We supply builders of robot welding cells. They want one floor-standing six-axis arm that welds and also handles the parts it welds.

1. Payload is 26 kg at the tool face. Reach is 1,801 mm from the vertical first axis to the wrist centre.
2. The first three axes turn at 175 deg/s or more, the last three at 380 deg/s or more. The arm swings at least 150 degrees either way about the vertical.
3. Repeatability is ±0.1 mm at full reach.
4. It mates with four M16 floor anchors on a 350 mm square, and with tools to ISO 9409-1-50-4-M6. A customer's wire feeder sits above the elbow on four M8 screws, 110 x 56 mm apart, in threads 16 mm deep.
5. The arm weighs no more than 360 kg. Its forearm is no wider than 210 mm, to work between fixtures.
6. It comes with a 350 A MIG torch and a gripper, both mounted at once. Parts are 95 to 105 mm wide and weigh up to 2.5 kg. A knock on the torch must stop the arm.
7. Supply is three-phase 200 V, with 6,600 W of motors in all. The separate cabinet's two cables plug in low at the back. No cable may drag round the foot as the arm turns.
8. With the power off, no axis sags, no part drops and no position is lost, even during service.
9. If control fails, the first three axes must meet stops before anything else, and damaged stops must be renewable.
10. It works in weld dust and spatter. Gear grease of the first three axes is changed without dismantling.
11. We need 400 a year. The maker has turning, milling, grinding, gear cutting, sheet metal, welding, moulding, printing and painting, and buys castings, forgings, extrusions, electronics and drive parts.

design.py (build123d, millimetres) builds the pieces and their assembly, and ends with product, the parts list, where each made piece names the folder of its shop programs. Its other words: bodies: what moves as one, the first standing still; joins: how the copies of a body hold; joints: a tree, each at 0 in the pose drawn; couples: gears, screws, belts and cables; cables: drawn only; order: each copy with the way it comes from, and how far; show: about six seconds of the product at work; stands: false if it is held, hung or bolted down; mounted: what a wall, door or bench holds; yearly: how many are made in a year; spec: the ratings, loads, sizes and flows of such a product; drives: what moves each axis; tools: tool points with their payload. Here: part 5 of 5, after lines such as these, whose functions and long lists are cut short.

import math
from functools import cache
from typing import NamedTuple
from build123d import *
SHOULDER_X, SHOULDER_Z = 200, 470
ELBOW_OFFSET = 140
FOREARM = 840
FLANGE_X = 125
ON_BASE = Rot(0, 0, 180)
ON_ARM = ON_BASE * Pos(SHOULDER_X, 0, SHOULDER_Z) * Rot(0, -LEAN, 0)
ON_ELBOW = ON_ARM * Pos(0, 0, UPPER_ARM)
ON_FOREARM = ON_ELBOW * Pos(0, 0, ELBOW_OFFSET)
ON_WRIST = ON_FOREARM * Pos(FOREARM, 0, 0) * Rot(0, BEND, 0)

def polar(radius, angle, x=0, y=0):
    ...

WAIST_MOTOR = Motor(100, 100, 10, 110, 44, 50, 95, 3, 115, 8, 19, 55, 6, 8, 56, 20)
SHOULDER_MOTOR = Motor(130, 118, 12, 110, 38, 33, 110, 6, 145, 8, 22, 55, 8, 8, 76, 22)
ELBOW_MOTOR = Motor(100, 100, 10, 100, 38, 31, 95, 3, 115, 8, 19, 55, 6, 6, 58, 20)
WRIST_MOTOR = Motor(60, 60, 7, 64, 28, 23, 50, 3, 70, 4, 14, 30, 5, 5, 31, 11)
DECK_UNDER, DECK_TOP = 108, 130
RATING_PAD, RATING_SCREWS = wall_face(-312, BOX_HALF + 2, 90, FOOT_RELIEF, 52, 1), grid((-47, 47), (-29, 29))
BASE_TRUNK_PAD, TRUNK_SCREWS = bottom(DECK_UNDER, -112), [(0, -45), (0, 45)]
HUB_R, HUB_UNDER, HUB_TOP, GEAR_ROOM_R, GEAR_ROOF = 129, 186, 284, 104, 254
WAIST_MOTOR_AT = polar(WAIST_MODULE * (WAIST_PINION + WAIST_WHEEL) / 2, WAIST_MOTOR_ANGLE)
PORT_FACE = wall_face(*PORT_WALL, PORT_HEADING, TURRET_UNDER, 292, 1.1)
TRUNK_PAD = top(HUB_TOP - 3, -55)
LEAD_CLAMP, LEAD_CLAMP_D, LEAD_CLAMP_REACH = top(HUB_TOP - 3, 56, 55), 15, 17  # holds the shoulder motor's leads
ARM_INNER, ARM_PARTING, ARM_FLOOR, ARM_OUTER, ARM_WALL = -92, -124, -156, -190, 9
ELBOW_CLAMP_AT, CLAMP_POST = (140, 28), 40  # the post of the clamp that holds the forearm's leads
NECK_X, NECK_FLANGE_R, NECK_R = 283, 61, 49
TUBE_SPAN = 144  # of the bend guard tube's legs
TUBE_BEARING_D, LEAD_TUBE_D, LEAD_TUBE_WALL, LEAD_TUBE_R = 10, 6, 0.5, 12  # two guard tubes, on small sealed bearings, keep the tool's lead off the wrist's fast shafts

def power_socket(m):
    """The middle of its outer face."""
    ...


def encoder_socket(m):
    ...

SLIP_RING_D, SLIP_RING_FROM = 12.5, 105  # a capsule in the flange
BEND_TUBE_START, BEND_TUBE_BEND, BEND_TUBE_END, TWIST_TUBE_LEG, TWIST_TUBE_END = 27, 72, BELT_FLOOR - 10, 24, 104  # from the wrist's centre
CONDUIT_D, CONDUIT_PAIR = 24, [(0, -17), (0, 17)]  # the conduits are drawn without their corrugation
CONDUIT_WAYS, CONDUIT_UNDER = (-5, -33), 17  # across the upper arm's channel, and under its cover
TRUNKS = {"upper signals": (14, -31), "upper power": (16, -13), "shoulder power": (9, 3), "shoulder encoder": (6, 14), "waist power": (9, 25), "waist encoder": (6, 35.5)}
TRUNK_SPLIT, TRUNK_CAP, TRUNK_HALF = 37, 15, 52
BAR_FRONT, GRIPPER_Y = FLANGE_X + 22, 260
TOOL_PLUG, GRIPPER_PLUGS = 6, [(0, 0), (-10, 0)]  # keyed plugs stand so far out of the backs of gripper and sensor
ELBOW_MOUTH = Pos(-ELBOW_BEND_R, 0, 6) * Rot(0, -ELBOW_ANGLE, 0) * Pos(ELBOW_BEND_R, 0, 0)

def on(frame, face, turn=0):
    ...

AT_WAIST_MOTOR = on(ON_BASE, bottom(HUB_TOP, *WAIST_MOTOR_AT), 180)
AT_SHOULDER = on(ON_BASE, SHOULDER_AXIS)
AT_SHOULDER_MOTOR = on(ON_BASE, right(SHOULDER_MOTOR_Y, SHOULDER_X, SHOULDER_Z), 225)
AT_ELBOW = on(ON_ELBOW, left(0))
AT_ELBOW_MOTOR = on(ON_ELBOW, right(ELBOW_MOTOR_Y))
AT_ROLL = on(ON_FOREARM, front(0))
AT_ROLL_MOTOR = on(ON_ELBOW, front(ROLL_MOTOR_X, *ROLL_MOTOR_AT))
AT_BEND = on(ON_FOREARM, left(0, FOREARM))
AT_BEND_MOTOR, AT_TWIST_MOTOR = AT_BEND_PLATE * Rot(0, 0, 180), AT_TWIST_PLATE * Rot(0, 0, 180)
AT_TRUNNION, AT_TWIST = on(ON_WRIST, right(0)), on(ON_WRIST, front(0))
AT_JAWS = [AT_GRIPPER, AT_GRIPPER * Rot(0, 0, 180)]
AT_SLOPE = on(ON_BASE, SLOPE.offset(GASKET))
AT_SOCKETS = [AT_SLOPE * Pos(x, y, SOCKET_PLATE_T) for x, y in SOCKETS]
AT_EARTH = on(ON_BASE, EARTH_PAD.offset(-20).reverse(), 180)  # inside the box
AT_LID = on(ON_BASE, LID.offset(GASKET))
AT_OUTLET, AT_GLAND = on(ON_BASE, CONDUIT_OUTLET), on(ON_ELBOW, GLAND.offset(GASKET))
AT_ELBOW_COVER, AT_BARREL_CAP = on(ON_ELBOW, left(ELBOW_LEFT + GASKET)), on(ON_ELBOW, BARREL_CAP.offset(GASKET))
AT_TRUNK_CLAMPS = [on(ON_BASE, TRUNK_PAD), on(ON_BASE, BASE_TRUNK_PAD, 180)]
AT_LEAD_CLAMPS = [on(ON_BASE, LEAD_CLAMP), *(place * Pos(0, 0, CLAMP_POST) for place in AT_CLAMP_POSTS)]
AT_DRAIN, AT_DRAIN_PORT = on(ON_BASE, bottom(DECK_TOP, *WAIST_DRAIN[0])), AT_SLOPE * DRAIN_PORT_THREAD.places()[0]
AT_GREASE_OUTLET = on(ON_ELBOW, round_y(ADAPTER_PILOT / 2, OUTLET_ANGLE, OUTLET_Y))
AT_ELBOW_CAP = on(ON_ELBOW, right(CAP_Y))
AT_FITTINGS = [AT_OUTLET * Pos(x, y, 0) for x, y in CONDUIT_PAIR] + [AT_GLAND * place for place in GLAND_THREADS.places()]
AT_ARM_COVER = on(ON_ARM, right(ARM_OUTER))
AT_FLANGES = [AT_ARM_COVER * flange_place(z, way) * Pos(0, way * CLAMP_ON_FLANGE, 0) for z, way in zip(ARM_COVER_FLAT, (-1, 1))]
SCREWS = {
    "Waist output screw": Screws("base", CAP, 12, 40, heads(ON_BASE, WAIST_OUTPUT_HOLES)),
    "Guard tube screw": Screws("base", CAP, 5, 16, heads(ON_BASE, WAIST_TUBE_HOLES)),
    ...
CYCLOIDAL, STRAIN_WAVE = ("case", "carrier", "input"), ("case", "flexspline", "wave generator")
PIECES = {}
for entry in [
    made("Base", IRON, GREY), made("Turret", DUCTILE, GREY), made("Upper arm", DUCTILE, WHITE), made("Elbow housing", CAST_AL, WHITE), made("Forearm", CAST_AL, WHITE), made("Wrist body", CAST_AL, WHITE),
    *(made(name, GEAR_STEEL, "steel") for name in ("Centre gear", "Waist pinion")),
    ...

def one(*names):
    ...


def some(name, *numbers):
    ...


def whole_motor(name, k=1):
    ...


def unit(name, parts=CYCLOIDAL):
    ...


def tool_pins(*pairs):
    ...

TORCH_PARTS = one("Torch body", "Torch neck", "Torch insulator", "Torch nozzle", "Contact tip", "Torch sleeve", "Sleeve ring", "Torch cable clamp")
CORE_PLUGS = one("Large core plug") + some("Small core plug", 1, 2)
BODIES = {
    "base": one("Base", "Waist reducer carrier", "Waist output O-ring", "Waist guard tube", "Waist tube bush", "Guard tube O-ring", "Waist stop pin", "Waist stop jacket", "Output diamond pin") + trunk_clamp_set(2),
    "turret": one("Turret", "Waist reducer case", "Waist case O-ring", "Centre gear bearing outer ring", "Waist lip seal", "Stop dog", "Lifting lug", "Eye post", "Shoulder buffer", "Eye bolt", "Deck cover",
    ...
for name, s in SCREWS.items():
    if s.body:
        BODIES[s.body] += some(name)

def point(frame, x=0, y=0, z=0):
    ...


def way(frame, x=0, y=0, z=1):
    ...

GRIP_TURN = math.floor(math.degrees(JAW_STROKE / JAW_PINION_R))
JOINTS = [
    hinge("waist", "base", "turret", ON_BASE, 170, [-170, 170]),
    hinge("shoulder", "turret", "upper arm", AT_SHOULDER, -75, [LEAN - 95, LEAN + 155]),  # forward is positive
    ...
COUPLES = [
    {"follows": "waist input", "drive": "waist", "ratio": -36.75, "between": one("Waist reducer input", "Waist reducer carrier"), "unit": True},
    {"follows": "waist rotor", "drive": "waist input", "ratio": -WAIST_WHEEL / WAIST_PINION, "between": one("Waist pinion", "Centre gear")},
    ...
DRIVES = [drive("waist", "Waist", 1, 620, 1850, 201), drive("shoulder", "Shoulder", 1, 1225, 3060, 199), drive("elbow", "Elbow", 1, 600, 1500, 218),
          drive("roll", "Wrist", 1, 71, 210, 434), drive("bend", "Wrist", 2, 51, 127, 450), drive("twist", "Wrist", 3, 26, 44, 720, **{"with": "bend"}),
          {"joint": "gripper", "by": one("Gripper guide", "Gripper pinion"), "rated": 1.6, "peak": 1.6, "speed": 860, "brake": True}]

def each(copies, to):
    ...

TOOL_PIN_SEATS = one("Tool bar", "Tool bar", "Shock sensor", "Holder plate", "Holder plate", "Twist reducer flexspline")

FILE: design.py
PRESSED = [("Centre gear bearing inner ring-1", "Centre gear-1"), ("Waist lip seal-1", "Turret-1"), ("Shoulder lip seal-1", "Turret-1"), ("Elbow lip seal-1", "Elbow adapter-1"),
           ("Roll guard tube-1", "Forearm-1"), ("Guard tube bush-1", "Roll guard tube-1"), ("Waist tube bush-1", "Waist guard tube-1"), ("Wrist bearing outer ring-1", "Bearing housing-1"), ("Stop sleeve plug-1", "Stop sleeve-1"),
           *each(one("Cross shaft bearing outer ring", "Cross shaft lip seal"), "Trunnion-1"), *each(["Cross shaft bearing inner ring-2", "Pulley key-1"], "Cross shaft-1"),
           *((f"{name} stop jacket-1", f"{name} stop pin-1") for name in ("Waist", "Elbow")),
           ("Flange pin-1", "Tool flange-1"), *each(some("Bracket dowel", 1, 2), "Elbow housing-1"), *zip(some("Tool dowel", 1, 2, 3, 4, 5), TOOL_PIN_SEATS),
           *each(CORE_PLUGS, "Upper arm-1")]
# Metal in metal is set with retaining compound.
GLUED = [*each(one("Mitre gear", "Cross shaft bearing inner ring") + some("Tube bearing outer ring", 3, 4), "Cross shaft-1"),
         *each(["Mitre gear-2", *some("Tube bearing outer ring", 1, 2)], "Twist reducer wave generator-1"), ("Waist stop pin-1", "Base-1"), ("Elbow stop pin-1", "Upper arm-1"),
         *zip(some("Output diamond pin", 1, 2, 3), one("Base", "Shoulder reducer carrier", "Elbow reducer carrier")), *zip(some("Wrist diamond pin", 1, 2), one("Forearm", "Bend reducer flexspline")),
         *zip(some("Tool diamond pin", 1, 2, 3, 4, 5, 6), TOOL_PIN_SEATS),
         ("Slip ring capsule-1", "Tool flange-1"), ("Slip ring shaft-1", "Twist guard tube-1"), *((f"Finger pad-{k}", f"Finger-{k}") for k in (1, 2))]


# ---------------------------------------------------------------- order of assembly

def put(copies, frame, travel, x=0, y=0, z=1):
    return {"put": copies, "from": way(frame, x, y, z), "travel": travel}


def move(frame, x, y, z):
    return [round(v, 3) for v in (frame * Pos(x, y, z)).position - frame.position]


def driven(name, *numbers, room=30):
    s = SCREWS[name]
    return put(some(name, *numbers), s.places[numbers[0] - 1 if numbers else 0], s.length + room)


def group(name, first, *steps):
    return {"group": name, "steps": [{"put": first}, *steps]}


def rings(name, k=1):
    return [f"{name} bearing {ring} ring-{k}" for ring in ("inner", "outer")]


def stretched(*copies):
    return {"put": list(copies), "in_place": "opened"}


def trunk_clamp_steps(k):
    frame = AT_TRUNK_CLAMPS[k - 1]
    return put([f"Trunk saddle-{k}"], frame, 60), put([f"Trunk clamp-{k}"], frame, 60), driven("Trunk clamp screw with thread lock", 2 * k - 1, 2 * k, room=60)


def lead_clamp_steps(k, room):
    frame = AT_LEAD_CLAMPS[k - 1]
    return *[put([f"Clamp post-{k - 1}"], frame, room + CLAMP_POST)] * (k > 1), put([f"Lead clamp-{k}"], frame, room), driven("Lead clamp screw", k, room=room)


def belt_motor(name, k, plate_k, screw_k, frame):
    return group(f"{name.lower()} motor", [f"Motor plate-{plate_k}"], put(whole_motor("Wrist", k), frame, 50, z=-1), driven(f"{name} motor screw", room=130),
                 put(one(f"{name} motor pulley"), frame, 40), driven("Pulley set screw with thread lock", screw_k))


# Each lip seal but the cross shaft's goes in after its shaft, in plain view and over a taper.
ORDER = [
    {"put": one("Base")}, put(one("Waist stop pin"), ON_BASE, 100), put(one("Waist stop jacket"), ON_BASE, 40), put(one("Output diamond pin"), ON_BASE, 80),
    group("waist reducer", unit("Waist"), stretched("Waist case O-ring-1"), put(one("Waist output O-ring"), ON_BASE, 20, z=-1), put(one("Centre gear"), ON_BASE, 30), driven("Centre gear screw with thread lock"), put(rings("Centre gear"), ON_BASE, 30)),
    group("turret", one("Turret"), put(["@waist reducer"], ON_BASE, 120, z=-1), driven("Waist case screw"), put(one("Stop dog"), ON_BASE, 30, z=-1), driven("Stop dog screw with thread lock")),
    put(["@turret"], ON_BASE, 120), driven("Waist output screw", room=90), put(one("Drain nipple"), AT_DRAIN, 140),
    put(one("Guard tube O-ring"), ON_BASE, 120, z=-1), put(one("Waist guard tube"), ON_BASE, 300, z=-1), driven("Guard tube screw", room=100), put(one("Waist lip seal"), ON_BASE, 30), put(one("Waist tube bush"), ON_BASE, 20),
    group("waist motor", whole_motor("Waist"), put(one("Waist pinion"), AT_WAIST_MOTOR, 70), put(one("Waist pinion washer"), AT_WAIST_MOTOR, 20), driven("Waist pinion screw with thread lock")),
    put(["@waist motor"], ON_BASE, 130), driven("Waist motor screw", room=200),
    group("shoulder reducer", unit("Shoulder"), stretched("Shoulder case O-ring-1"), put(["Output O-ring-1"], AT_SHOULDER, 20, z=-1), put(["Output diamond pin-2"], AT_SHOULDER, 20, z=-1)),
    put(["@shoulder reducer"], AT_SHOULDER, 130, z=-1), driven("Shoulder case screw"), put(one("Shoulder lip seal"), AT_SHOULDER, 70),
    put(whole_motor("Shoulder"), AT_SHOULDER, 110), driven("Shoulder motor screw", room=180), put(one("Shoulder input washer"), AT_SHOULDER, 70, z=-1), driven("Shoulder input screw with thread lock", room=70),
    *trunk_clamp_steps(1), *trunk_clamp_steps(2), *lead_clamp_steps(1, 60),
    put(one("Lifting lug"), ON_BASE, 30), driven("Lifting lug screw with thread lock"), put(one("Shoulder buffer"), ON_BASE, 40),
    group("upper arm", one("Upper arm"), put(one("Stop sleeve"), ON_ARM, 20, 0, 1, 0), driven("Stop sleeve screw with thread lock"), put(one("Stop sleeve plug"), ON_ARM, 20, 0, 1, 0),
          put(one("Elbow stop pin"), ON_ARM, 60, 0, 1, 0), put(one("Elbow stop jacket"), ON_ARM, 30, 0, 1, 0), put(CORE_PLUGS, ON_ARM, 30, 0, 1, 0), driven("Hub plug", 3)),
    put(["@upper arm"], AT_SHOULDER, 120, z=-1), driven("Shoulder output screw", room=50), driven("Hub plug", 1), driven("Hub plug", 2), driven("Grease inlet plug", 1), put(one("Shoulder cap"), AT_SHOULDER, 50, z=-1), driven("Shoulder cap screw"),
    group("roll motor", one("Roll motor bracket"), put(whole_motor("Wrist"), AT_ROLL_MOTOR, 50, z=-1), driven("Roll motor screw", room=130),
          put(one("Roll motor pulley"), AT_ROLL_MOTOR, 50), driven("Pulley set screw with thread lock", 5)),
    group("elbow drive", unit("Elbow"), stretched("Elbow case O-ring-1"), put(["Output O-ring-2"], AT_ELBOW, 20, z=-1), put(["Output diamond pin-3"], AT_ELBOW, 20, z=-1),
          put(one("Elbow adapter"), AT_ELBOW, 60), put(one("Elbow lip seal"), AT_ELBOW, 30), put(whole_motor("Elbow"), AT_ELBOW, 80), driven("Elbow motor screw", room=180),
          put(one("Elbow input washer"), AT_ELBOW, 40, z=-1), driven("Elbow input screw with thread lock", room=40)),
    group("elbow", one("Elbow housing"), put(some("Bracket dowel", 1, 2), AT_ELBOW, 80), *lead_clamp_steps(2, 200),
          {"put": ["@roll motor"], "path": [move(ON_ELBOW, 0, 5.5, 0), move(ON_ELBOW, -30, 0, -26), move(ON_ELBOW, -46, 0, -22), move(ON_ELBOW, 0, 200, 0)]},
          put(some("Roll bracket washer", 1, 2), AT_ELBOW, 60), driven("Roll bracket screw with thread lock", room=60), put(["@elbow drive"], AT_ELBOW, 260, z=-1), driven("Elbow case screw"),
          put(one("Grease outlet"), AT_GREASE_OUTLET, 50), driven("Adapter plug"), driven("Lobe plug"), driven("Side plug"),
          put(one("Gland gasket"), AT_GLAND, 30), put(one("Gland plate"), AT_GLAND, 30), driven("Gland plate screw"), put(["Conduit elbow-2"], AT_GLAND, 30), put(["Conduit elbow-1"], AT_GLAND, 30)),
    put(["@elbow"], AT_ELBOW, 80), driven("Elbow output screw", room=50), driven("Grease inlet plug", 2), put(one("Elbow cap"), AT_ELBOW_CAP, 50), driven("Elbow cap screw"),
    put(one("Inlet cap"), AT_ELBOW_CAP, 30), driven("Inlet cap screw"),
    group("cross shaft", one("Cross shaft"), put(rings("Cross shaft", 2), AT_TRUNNION, 60, z=-1), put(rings("Tube", 3), AT_TRUNNION, 10, z=-1), put(rings("Tube", 4), AT_TRUNNION, 15), put(one("Pulley key"), AT_TRUNNION, 10, 1, 0, 0)),
    group("trunnion", one("Trunnion"), put(one("Cross shaft lip seal"), AT_TRUNNION, 30, z=-1), put(rings("Cross shaft", 1), AT_TRUNNION, 20, z=-1), put(["@cross shaft"], AT_TRUNNION, 70),
          put(one("Mitre gear"), AT_TRUNNION, 30, z=-1), driven("Mitre set screw with thread lock", 1)),
    group("twist reducer", unit("Twist", STRAIN_WAVE), stretched("Wrist O-ring-2"), put(rings("Tube", 1), AT_TWIST, 10, z=-1), put(rings("Tube", 2), AT_TWIST, 15), put(["Mitre gear-2"], AT_TWIST, 30, z=-1), driven("Mitre set screw with thread lock", 2),
          put(one("Twist guard tube"), AT_TWIST, 100, z=-1), put(["Tool diamond pin-6"], AT_TWIST, 20)),
    belt_motor("Bend", 2, 1, 1, AT_BEND_MOTOR), belt_motor("Twist", 3, 2, 3, AT_TWIST_MOTOR),
    group("bend reducer", unit("Bend", STRAIN_WAVE), put(["Wrist O-ring-1"], AT_BEND, 20, z=-1), put(["Wrist diamond pin-2"], AT_BEND, 20, z=-1), put(one("Bend pulley"), AT_BEND, 30), driven("Pulley set screw with thread lock", 2)),
    group("roll reducer", unit("Roll"), put(one("Roll ring"), AT_ROLL, 70)),
    group("wrist bearing", one("Bearing housing"), put(rings("Wrist"), AT_TRUNNION, 20, z=-1)),
    group("forearm", one("Forearm"), put(one("Roll guard tube"), AT_ROLL, 30, z=-1), put(one("Wrist diamond pin"), AT_ROLL, 20, z=-1), put(["@roll reducer"], AT_ROLL, 150, z=-1), driven("Roll output screw", room=70),
          put(one("Roll pulley"), AT_ROLL, 50, z=-1), driven("Roll pulley screw with thread lock"), put(one("Guard tube bush"), AT_ROLL, 20, z=-1),
          put(one("Wrist body"), ON_FOREARM, 140, 1, 0, 0), put(["@bend reducer"], AT_BEND, 70), driven("Bend case screw"), put(some("Bend output washer", *range(1, 9)), AT_TRUNNION, 130), driven("Bend output screw", room=120),
          put(["@twist reducer"], AT_TWIST, 100), put(one("Wrist nose"), AT_TWIST, 40), driven("Nose screw"), put(one("Tool flange"), AT_TWIST, 20), driven("Flange screw"), put(one("Flange pin"), AT_TWIST, 20),
          put(one("Slip ring capsule", "Slip ring shaft"), AT_TWIST, 40),
          put(one("Trunnion O-ring"), AT_TRUNNION, 60), put(["@trunnion"], AT_TRUNNION, 90), driven("Trunnion screw", room=50), put(["@wrist bearing"], AT_TRUNNION, 50), driven("Bearing housing screw", room=40),
          driven("Wrist grease plug", 1), driven("Wrist grease plug", 2, room=10), put(one("Twist pulley"), AT_TRUNNION, 40), driven("Pulley set screw with thread lock", 4, room=10),
          *(step for name, frame, first in (("bend", AT_BEND, 1), ("twist", AT_TRUNNION, 5)) for step in (
              put([f"@{name} motor"], frame, 160), put(some("Motor plate washer", *range(first, first + 4)), frame, 40), driven("Motor plate screw with thread lock", *range(first, first + 4)))),
          put(one("Tube fitting"), AT_TRUNNION, 50), put(one("Bend guard tube"), AT_TRUNNION, 90),
          {"put": one("Bend belt", "Twist belt"), "in_place": "wound"}),  # each endless belt is hooked over its motor's pulley, slid onto the other and tensioned by the motor's slots
    put(["@forearm"], AT_ROLL, 100), *({"put": some("Roll case screw", *range(first, first + 6)), "path": [move(AT_ROLL, 0, 0, 83), move(AT_ROLL, 0, side, 0)]} for first, side in ((1, 120), (7, -120))),
    {"put": one("Roll belt"), "in_place": "wound"},
    put(["Clamp post-2"], AT_BEND, 150), {"put": ["Lead clamp-3"], "path": [move(ON_FOREARM, 0, 4, 0), move(ON_FOREARM, 8, 0, -14), move(ON_FOREARM, 0, 110, 0)]}, driven("Lead clamp screw", 3, room=110),
    put(some("User port", 1, 2), on(ON_BASE, PORT_FACE), 30), driven("Grease plug", room=340), driven("Inspection plug"),
    group("conduit outlet", one("Clamp plate"), put(one("Conduit block"), ON_BASE, 20, 0, 1, 0), driven("Conduit block screw"), put(some("Conduit fitting", 1, 2), AT_OUTLET, 30)),
    put(["@conduit outlet"], ON_BASE, 80, 0, -1, 0), driven("Clamp plate screw with thread lock"),
    group("arm cover", one("Arm cover"), *(step for pair, place in zip(((1, 2), (3, 4)), AT_FLANGES) for step in (
        *(put([copy], place, 20, z=-1) for copy in some("Conduit clamp", *pair)), driven("Conduit clamp screw", *pair), put(some("Conduit clamp nut", *pair), place, 20, z=-1)))),
    put(["@arm cover"], AT_ARM_COVER, 60), driven("Arm cover screw"),
    put(one("Deck cover"), ON_BASE, 40), driven("Deck screw"), driven("Eye post stud"), put(one("Eye post"), ON_BASE, 40), put(one("Eye bolt"), ON_BASE, 40),
    group("socket plate", one("Socket plate"), *(put([f"{name} socket-1", *some(f"{name} socket lever", 1, 2)], AT_SLOPE, 30) for name in ("Power", "Signal")), driven("Socket screw", room=50), put(one("Drain port"), AT_SLOPE, 30)),
    put(one("Socket plate gasket"), AT_SLOPE, 20), put(["@socket plate"], AT_SLOPE, 40), driven("Socket plate screw", room=50),
    put(one("Lid gasket"), AT_LID, 20), put(one("Box lid"), AT_LID, 30), driven("Lid screw", room=15), put(one("Rating plate"), on(ON_BASE, RATING_PAD), 20), driven("Rating plate screw"), driven("Earth screw"),
    *(put([copy], AT_EARTH, 30) for copy in ("Earth nut-1", "Earth lug-1", "Earth lock washer-1", "Earth nut-2")),
    put(one("Elbow cover gasket"), AT_ELBOW, 20), put(one("Elbow cover"), AT_ELBOW, 20), driven("Elbow cover screw"), put(some("Bracket post", 1, 2, 3, 4), AT_ELBOW, 20),
    put(one("Barrel cap gasket"), AT_BARREL_CAP, 20), put(one("Barrel cap"), AT_BARREL_CAP, 20), driven("Barrel cap screw"),
    put(["Belt cover gasket-1"], AT_BEND, 20), put(one("Bend belt cover"), AT_BEND, 20), driven("Forearm cover screw", *range(1, 9)),
    group("twist belt cover", one("Twist belt cover"), put(one("Nut plate"), AT_BEND, 20), driven("Nut plate screw")),
    put(["Belt cover gasket-2"], AT_TRUNNION, 20), put(["@twist belt cover"], AT_TRUNNION, 20), driven("Forearm cover screw", *range(9, 17)),
    group("tool bar", one("Tool bar"), put(tool_pins(1, 2), AT_TWIST, 20), put(one("Gripper case", "Gripper guide", "Gripper pinion") + some("Gripper jaw", 1, 2), AT_TWIST, 20), driven("Gripper screw"),
          *(step for k, place in enumerate(AT_JAWS) for step in (put([f"Finger-{k + 1}"], place, 20, 0, 1, 0), driven("Finger screw with thread lock", 2 * k + 1, 2 * k + 2), put([f"Finger pad-{k + 1}"], place, 20, 0, -1, 0)))),
    put(["@tool bar"], AT_TWIST, 30), driven("Tool bar screw"), put(one("Shock sensor"), AT_TWIST, 20), driven("Sensor screw"), put(tool_pins(3), AT_TWIST, 20),
    put(one("Torch bracket"), AT_TWIST, 40), driven("Torch bracket screw"), driven("Bracket end screw"),
    group("holder plate", one("Holder plate"), put(tool_pins(4, 5), ON_WRIST, 20, 0, -1, 0)),
    put(["@holder plate"], ON_WRIST, 20, 0, 1, 0), driven("Holder plate screw", 1, 2, 3), put(TORCH_PARTS, ON_WRIST, 60, 0, -1, 0), driven("Holder plate screw", 4, 5),
    put(["Holder plate-2"], ON_WRIST, 20, 0, -1, 0), driven("Holder plate screw", 6, 7, 8, 9, 10),
]


# ---------------------------------------------------------------- harness

def run(body, frame, *points, shift=(0, 0, 0)):
    """Points of a cable on one link, each a place and the way that the cable runs there."""
    return [[body, point(frame, *(p + s for p, s in zip(place, shift))), way(frame, *heading)] for place, heading in points]


def cable(d, *runs, finish="black rubber"):
    return {"d": d, "finish": finish, "through": [p for r in runs for p in r]}


UP, DOWN, AHEAD, BACK, LEFT, RIGHT = (0, 0, 1), (0, 0, -1), (1, 0, 0), (-1, 0, 0), (0, 1, 0), (0, -1, 0)


def trunk(name, socket, pin, bore, z):
    """From a place on a socket's back, through the base at a height and through its clamp, up its place in the waist's bore, and through the turret's clamp. It twists between the two clamps."""
    d, y = TRUNKS[name]
    low, high, bend = DECK_UNDER - TRUNK_SPLIT, TRUNK_PAD.origin.Z + TRUNK_SPLIT, 50
    first, second = BASE_TRUNK_PAD.origin.X, TRUNK_PAD.origin.X
    return (run("base", AT_SOCKETS[socket], ((*pin, -14), DOWN))
            + run("base", ON_BASE, ((first - 70, y, z), AHEAD), ((first - 9, y, low), AHEAD), ((first + 9, y, low), AHEAD), ((bore[0] - bend, (y + bore[1]) / 2, low), (1, (bore[1] - y) / 90, 0)), ((*bore, low + bend), UP))
            + run("turret", ON_BASE, ((*bore, high - bend - 12), UP), ((second + 9, y, high), BACK), ((second - 9, y, high), BACK)))


def waist_lead(name, pin, bore, z, socket, *points):
    x, _, depth = socket(WAIST_MOTOR)
    return cable(TRUNKS[name][0], trunk(name, int(socket is encoder_socket), pin, bore, z),
                 run("turret", ON_BASE, *points, ((WAIST_MOTOR_AT[0] - x + 5, WAIST_MOTOR_AT[1] - 0.8 * WAIST_MOTOR.socket, HUB_TOP - depth), LEFT)))


def shoulder_lead(name, pin, bore, z, socket, side, loop, *points):
    """In a loop behind the trunk clamp, forward past the waist motor, and through the lead clamp."""
    d, (x, _, depth) = TRUNKS[name][0], socket(SHOULDER_MOTOR)
    return cable(d, trunk(name, int(socket is encoder_socket), pin, bore, z), run("turret", ON_BASE, *loop),
                 run("turret", AT_LEAD_CLAMPS[0], *(((along, LEAD_CLAMP_REACH + side * (LEAD_CLAMP_D - d) / 2, LEAD_CLAMP_D / 2 + 1.5), AHEAD) for along in (-6, 6))),
                 run("turret", ON_BASE, *points), run("turret", AT_SHOULDER_MOTOR, ((x, 0, depth), BACK)))


def upper_trunk(name, k, pin, bore, *points):
    """A sleeve of leads, on round the hub and into a conduit."""
    return cable(TRUNKS[name][0], trunk(name, k, pin, bore, DECK_UNDER - TRUNK_SPLIT), run("turret", ON_BASE, *points), run("turret", AT_FITTINGS[k], ((0, 0, -14), UP), ((0, 0, 8), UP)))


SHOULDER_BOWS = [(SHOULDER_X + 4, -242, SHOULDER_Z - 15), (SHOULDER_X - 14, -260, SHOULDER_Z - 15)]


def conduit(k):
    """In a bow over the shoulder hub, under the arm's cover, and in a loop to the elbow housing. Both are longer than their ends ever stand apart."""
    x, off = CONDUIT_WAYS[k], 28 * (0.5 - k)
    in_clamp = lambda place: run("upper arm", place, ((x, 0, -CONDUIT_UNDER), LEFT))
    return cable(CONDUIT_D, run("turret", AT_FITTINGS[k], ((0, 0, 8), UP), ((0, 0, 20), UP)), run("turret", ON_BASE, (SHOULDER_BOWS[k], (-0.1, -0.1, 1))),
                 in_clamp(AT_FLANGES[0]), run("upper arm", ON_ARM, *(((x, ARM_OUTER + CONDUIT_UNDER, z), UP) for z in (262, 410, 554))), in_clamp(AT_FLANGES[1]),
                 run("elbow", ON_ELBOW, ((18 + 0.8 * off, -212, 22 - 0.7 * off), (1, 0.35, 0.95)), ((113, -160, 59 - off), (1, 0.6, 0))), run("elbow", AT_FITTINGS[2 + k] * ELBOW_MOUTH, ((0, 0, 20), DOWN), ((0, 0, 3), DOWN)))


def from_gland(k, pin):
    """Four leads leave the power conduit side by side, and five the signal conduit."""
    place = polar(5.8, 360 * pin / (4 + k))
    return run("elbow", AT_FITTINGS[2 + k] * ELBOW_MOUTH, ((0, 0, 3), DOWN)) + run("elbow", AT_FITTINGS[2 + k], ((*place, -12), DOWN))


def through_roll(d, k, pin, angle):
    """Through the elbow's clamp, round a loop and through the guard tube to the forearm's clamp; it twists between the two. angle: its place in the bundle.
    With the forearm's clamp open, the loop pays out enough to plug a wrist motor in outside its window."""
    u, v = polar((LEAD_CLAMP_D - d) / 2, angle)
    middle, r = LEAD_CLAMP_D / 2 + 1.5, (ELBOW_OFFSET - ELBOW_CLAMP_AT[1] - LEAD_CLAMP_REACH) / 2
    return (from_gland(k, pin) + run("elbow", AT_LEAD_CLAMPS[1], *(((x, LEAD_CLAMP_REACH + v, middle + u), AHEAD) for x in (-6, 30)))
            + run("elbow", ON_ELBOW, ((110 - r + v, u - 5, ELBOW_OFFSET - r), (0, 0.08, 1)), ((110, u, ELBOW_OFFSET - v), AHEAD))
            + run("forearm", ON_FOREARM, ((NECK_X + 40, u, -v), AHEAD)) + run("forearm", AT_LEAD_CLAMPS[2], *(((x, LEAD_CLAMP_REACH - v, middle + u), BACK) for x in (6, -6))))


def to_socket(socket):
    x, _, z = socket(ELBOW_MOTOR)
    return run("elbow", AT_ELBOW_MOTOR, ((x, 0, z), BACK))


def to_plug(body, frame, socket, side):
    """Into the side of a wrist motor's angled plug."""
    m, (x, _, z) = WRIST_MOTOR, socket(WRIST_MOTOR)
    return run(body, frame, ((x - m.socket / 2, 0.8 * m.socket * side, z), (0, -side, 0)))


def tool_lead():
    """Six loose cores in a PTFE sleeve, over both wrist motors and through the two guard tubes to the slip ring; they twist in the sleeve as the wrist bends. Cores and sleeve are drawn as one."""
    leg, crest, r = FOREARM - TUBE_SPAN, -BEND_TUBE_BEND - LEAD_TUBE_R, LEAD_TUBE_R
    return cable(3.5, through_roll(3.5, 1, 2, 122),
                 run("forearm", ON_FOREARM, ((484, -12, 19), (1, -0.2, 0.5)), ((516, -17, 36), AHEAD), ((leg - 20, -20, 37), AHEAD), ((leg, -20, 17), DOWN), ((leg, -37, 0), RIGHT), ((leg, -BEND_TUBE_BEND, 0), RIGHT),
                     ((leg + r, crest, 0), AHEAD), ((FOREARM - r, crest, 0), AHEAD), ((FOREARM, -BEND_TUBE_BEND, 0), LEFT)),
                 run("wrist", ON_WRIST, ((0, -r, 0), LEFT), ((r, 0, 0), AHEAD), ((SLIP_RING_FROM, 0, 0), AHEAD)))


def bar_lead(d, start, heading, plug):
    """Along the tool bar's groove to one of the gripper's plugs."""
    x, r = BAR_FRONT - TOOL_PLUG, 3 * d + 0.5
    return cable(d, run("flange", ON_WRIST, ((start, 0, 0), heading), ((x - r, r, 0), LEFT), ((x - r, GRIPPER_Y + plug[0] - r, 0), LEFT), ((x, GRIPPER_Y + plug[0], 0), AHEAD)))


# Each lead has several cores, and is drawn as one
# Rails, all from the controller's cabinet through the power socket and the signal socket, which differ in insert, gender and coding:
#   200 V three-phase from one servo drive an axis: waist 11 A rated and 34 A peak, shoulder 16 and 40 A, on 2.5 mm2; elbow 9 and 26 A, on 1.5 mm2; these on the 40 A pins;
#     roll, bend and twist 2.6 and 8 A each, on 0.5 mm2 and the 10 A pins; each drive trips on overload, and the stop circuit cuts all six and the gripper
#   24 V 4 A for the six brakes, on two 0.5 mm2 cores of each motor's power lead and twelve 10 A pins, from the cabinet's brake relays
#   5 V 1 A and a serial pair for each encoder (24 contacts); with the power off, or unplugged, each counts its turns without a battery
#   24 V 2 A and a serial pair for the gripper, and two cores for the shock sensor's contact, which goes to the stop input (6 contacts, and the slip ring's 6 ways); without power the gripper's brake keeps its grip
#   protective earth from the power socket to the earth screw, and as a core of each power lead
# Each lead runs unbroken from a socket to its motor's keyed plug; it is threaded first, and its contacts are then clipped into the socket's insert.
# The leads of the four upper motors and the tool go as two sleeves (power, signals) as far as the two conduits, and leave these singly in the elbow.
CABLES = [
    upper_trunk("upper power", 0, (8, 0), (14, -6), ((-125, -25, 303), (-0.9, -0.4, -0.3)), ((-150, -100, 276), (0.3, -1, -0.3)), ((-40, -184, 246), (1, -0.5, -0.1))),
    upper_trunk("upper signals", 1, (8, 6), (4, -18), ((-113, -57, 303), (-0.5, -1, -0.4)), ((-104, -122, 290), (0.9, -1, 0)), ((-34, -180, 280), (1, -0.7, 0.1))),
    waist_lead("waist power", (-11, -6), (-1, 15), 71, power_socket, ((-104, 44, 340), (-0.6, 0.3, 1))),
    waist_lead("waist encoder", (-10, -16), (8, 21), 40, encoder_socket, ((-86, 40, 344), (-0.1, 0.1, 1)), ((-98, 70, 440), (0, 0.3, 1))),
    shoulder_lead("shoulder power", (-5, 14), (0, 2), 71, power_socket, -1, [((-96, 25, 296), (-0.1, 1, -0.6)), ((-61, 59, 293), (1, -0.1, 0.3)), ((2, 56, 296), AHEAD)], ((91, 90, 329), (-0.3, 0.8, 1))),
    shoulder_lead("shoulder encoder", (-2, -16), (11, 9), 40, encoder_socket, 1, [((-112, 40, 296), (0, 1, -0.3)), ((-76, 66, 296), AHEAD), ((2, 65, 296), AHEAD)], ((92, 112, 326), (0.1, 0.6, 1))),
    cable(4, run("base", AT_SOCKETS[0], ((0, -28, -14), DOWN)), run("base", AT_EARTH, ((32.5, 0, 20.8), DOWN), ((20, 0, 8.3), BACK)), finish="green plastic"),
    cable(8, run("base", AT_DRAIN, ((0, 0, 40), UP)), run("base", ON_BASE, ((-40, -68, 50), BACK), ((-240, -96, 52), (-1, -0.1, 0.1))), run("base", AT_DRAIN_PORT, ((0, 0, -10), UP)), finish="white plastic"),  # the waist's grease drain
    conduit(0), conduit(1),
    cable(8, from_gland(0, 3), run("elbow", ON_ELBOW, ((190, -30, 34), (-0.6, 1, -0.2))), to_socket(power_socket)),
    cable(5, from_gland(1, 0), run("elbow", ON_ELBOW, ((192, -20, 60), (0, 1, -0.4)), ((150, 84, 16), (-0.6, 1, -0.2))), to_socket(encoder_socket)),
    cable(6, from_gland(0, 0), run("elbow", ON_ELBOW, ((196, -27, 45), (-0.5, 1, 0.1)), ((136, 66, 38), (-1, 0.2, 0))), to_plug("elbow", AT_ROLL_MOTOR, power_socket, -1)),
    cable(5, from_gland(1, 1), run("elbow", ON_ELBOW, ((190, -14, 68), (0.2, 1, -0.4)), ((166, 66, 32), (-0.8, 0.6, -0.1)), ((90, 76, 40), (-1, 0, 0.4))), to_plug("elbow", AT_ROLL_MOTOR, encoder_socket, -1)),
    cable(6, through_roll(6, 0, 1, 335), run("forearm", ON_FOREARM, ((512, 10, 37), AHEAD), ((586, 8, 37), AHEAD)), to_plug("forearm", AT_BEND_MOTOR, power_socket, 1)),
    cable(5, through_roll(5, 1, 3, 180), run("forearm", ON_FOREARM, ((512, -25, 36), (1, -0.4, 0.1)), ((586, -44, 36), AHEAD)), to_plug("forearm", AT_BEND_MOTOR, encoder_socket, 1)),
    cable(6, through_roll(6, 0, 2, 252), run("forearm", ON_FOREARM, ((490, -6, 28), (1, -0.1, 0))), to_plug("forearm", AT_TWIST_MOTOR, power_socket, -1)),
    cable(5, through_roll(5, 1, 4, 55), run("forearm", ON_FOREARM, ((494, 28, 28), (0.5, 1, 0.1))), to_plug("forearm", AT_TWIST_MOTOR, encoder_socket, -1)),
    tool_lead(), bar_lead(3.5, FLANGE_X - 6, AHEAD, GRIPPER_PLUGS[0]), bar_lead(2.5, BAR_FRONT - TOOL_PLUG, BACK, GRIPPER_PLUGS[1]),
]

product = {
    "name": "Six-axis arc welding and handling robot arm",
    "yearly": 400,
    "pieces": PIECES,
    "bodies": BODIES,
    "joins": [*([a, b, "press"] for a, b in PRESSED), *([a, b, "glue"] for a, b in GLUED), ["Bend guard tube-1", "Tube fitting-1", "crimp"]],  # the fitting's nut closes its ferrule on the tube
    "joints": JOINTS,
    "couples": COUPLES,
    "drives": DRIVES,
    "tools": [{"on": "Tool flange-1", "at": point(AT_TWIST, z=FLANGE_X), "payload_kg": 26}],
    "cables": CABLES,
    "order": ORDER,
    "stands": False,
    "mounted": ["Base-1"],
    "spec": {"grams": 320000 + 5000, "volts": 200, "watts": 6600, "mates": [["Base-1", "holes 350"], ["Tool flange-1", "PCD 50"]]},
    "show": [
        {"move": {"waist": -50, "shoulder": 70, "elbow": -20, "bend": -45, "twist": 60}, "seconds": 1.3},
        {"move": {"gripper": GRIP_TURN}, "seconds": 0.3},
        {"move": {"waist": 0, "shoulder": 45, "elbow": 5, "bend": -5, "twist": 0}, "seconds": 0.8},
        {"move": {"waist": 45, "shoulder": 70, "elbow": -20, "bend": -45, "twist": -60}, "seconds": 0.8},
        {"move": {"gripper": 0}, "seconds": 0.3},
        {"move": {"waist": 25, "shoulder": 62, "elbow": -12, "roll": 35, "bend": -70, "twist": -25}, "seconds": 0.7},
        {"move": {"waist": -25, "roll": -35, "twist": 25}, "seconds": 1.6, "steady": True},
        {"move": {"waist": 0, "shoulder": 0, "elbow": 0, "roll": 0, "bend": 0, "twist": 0}, "seconds": 1.2},
    ],
}
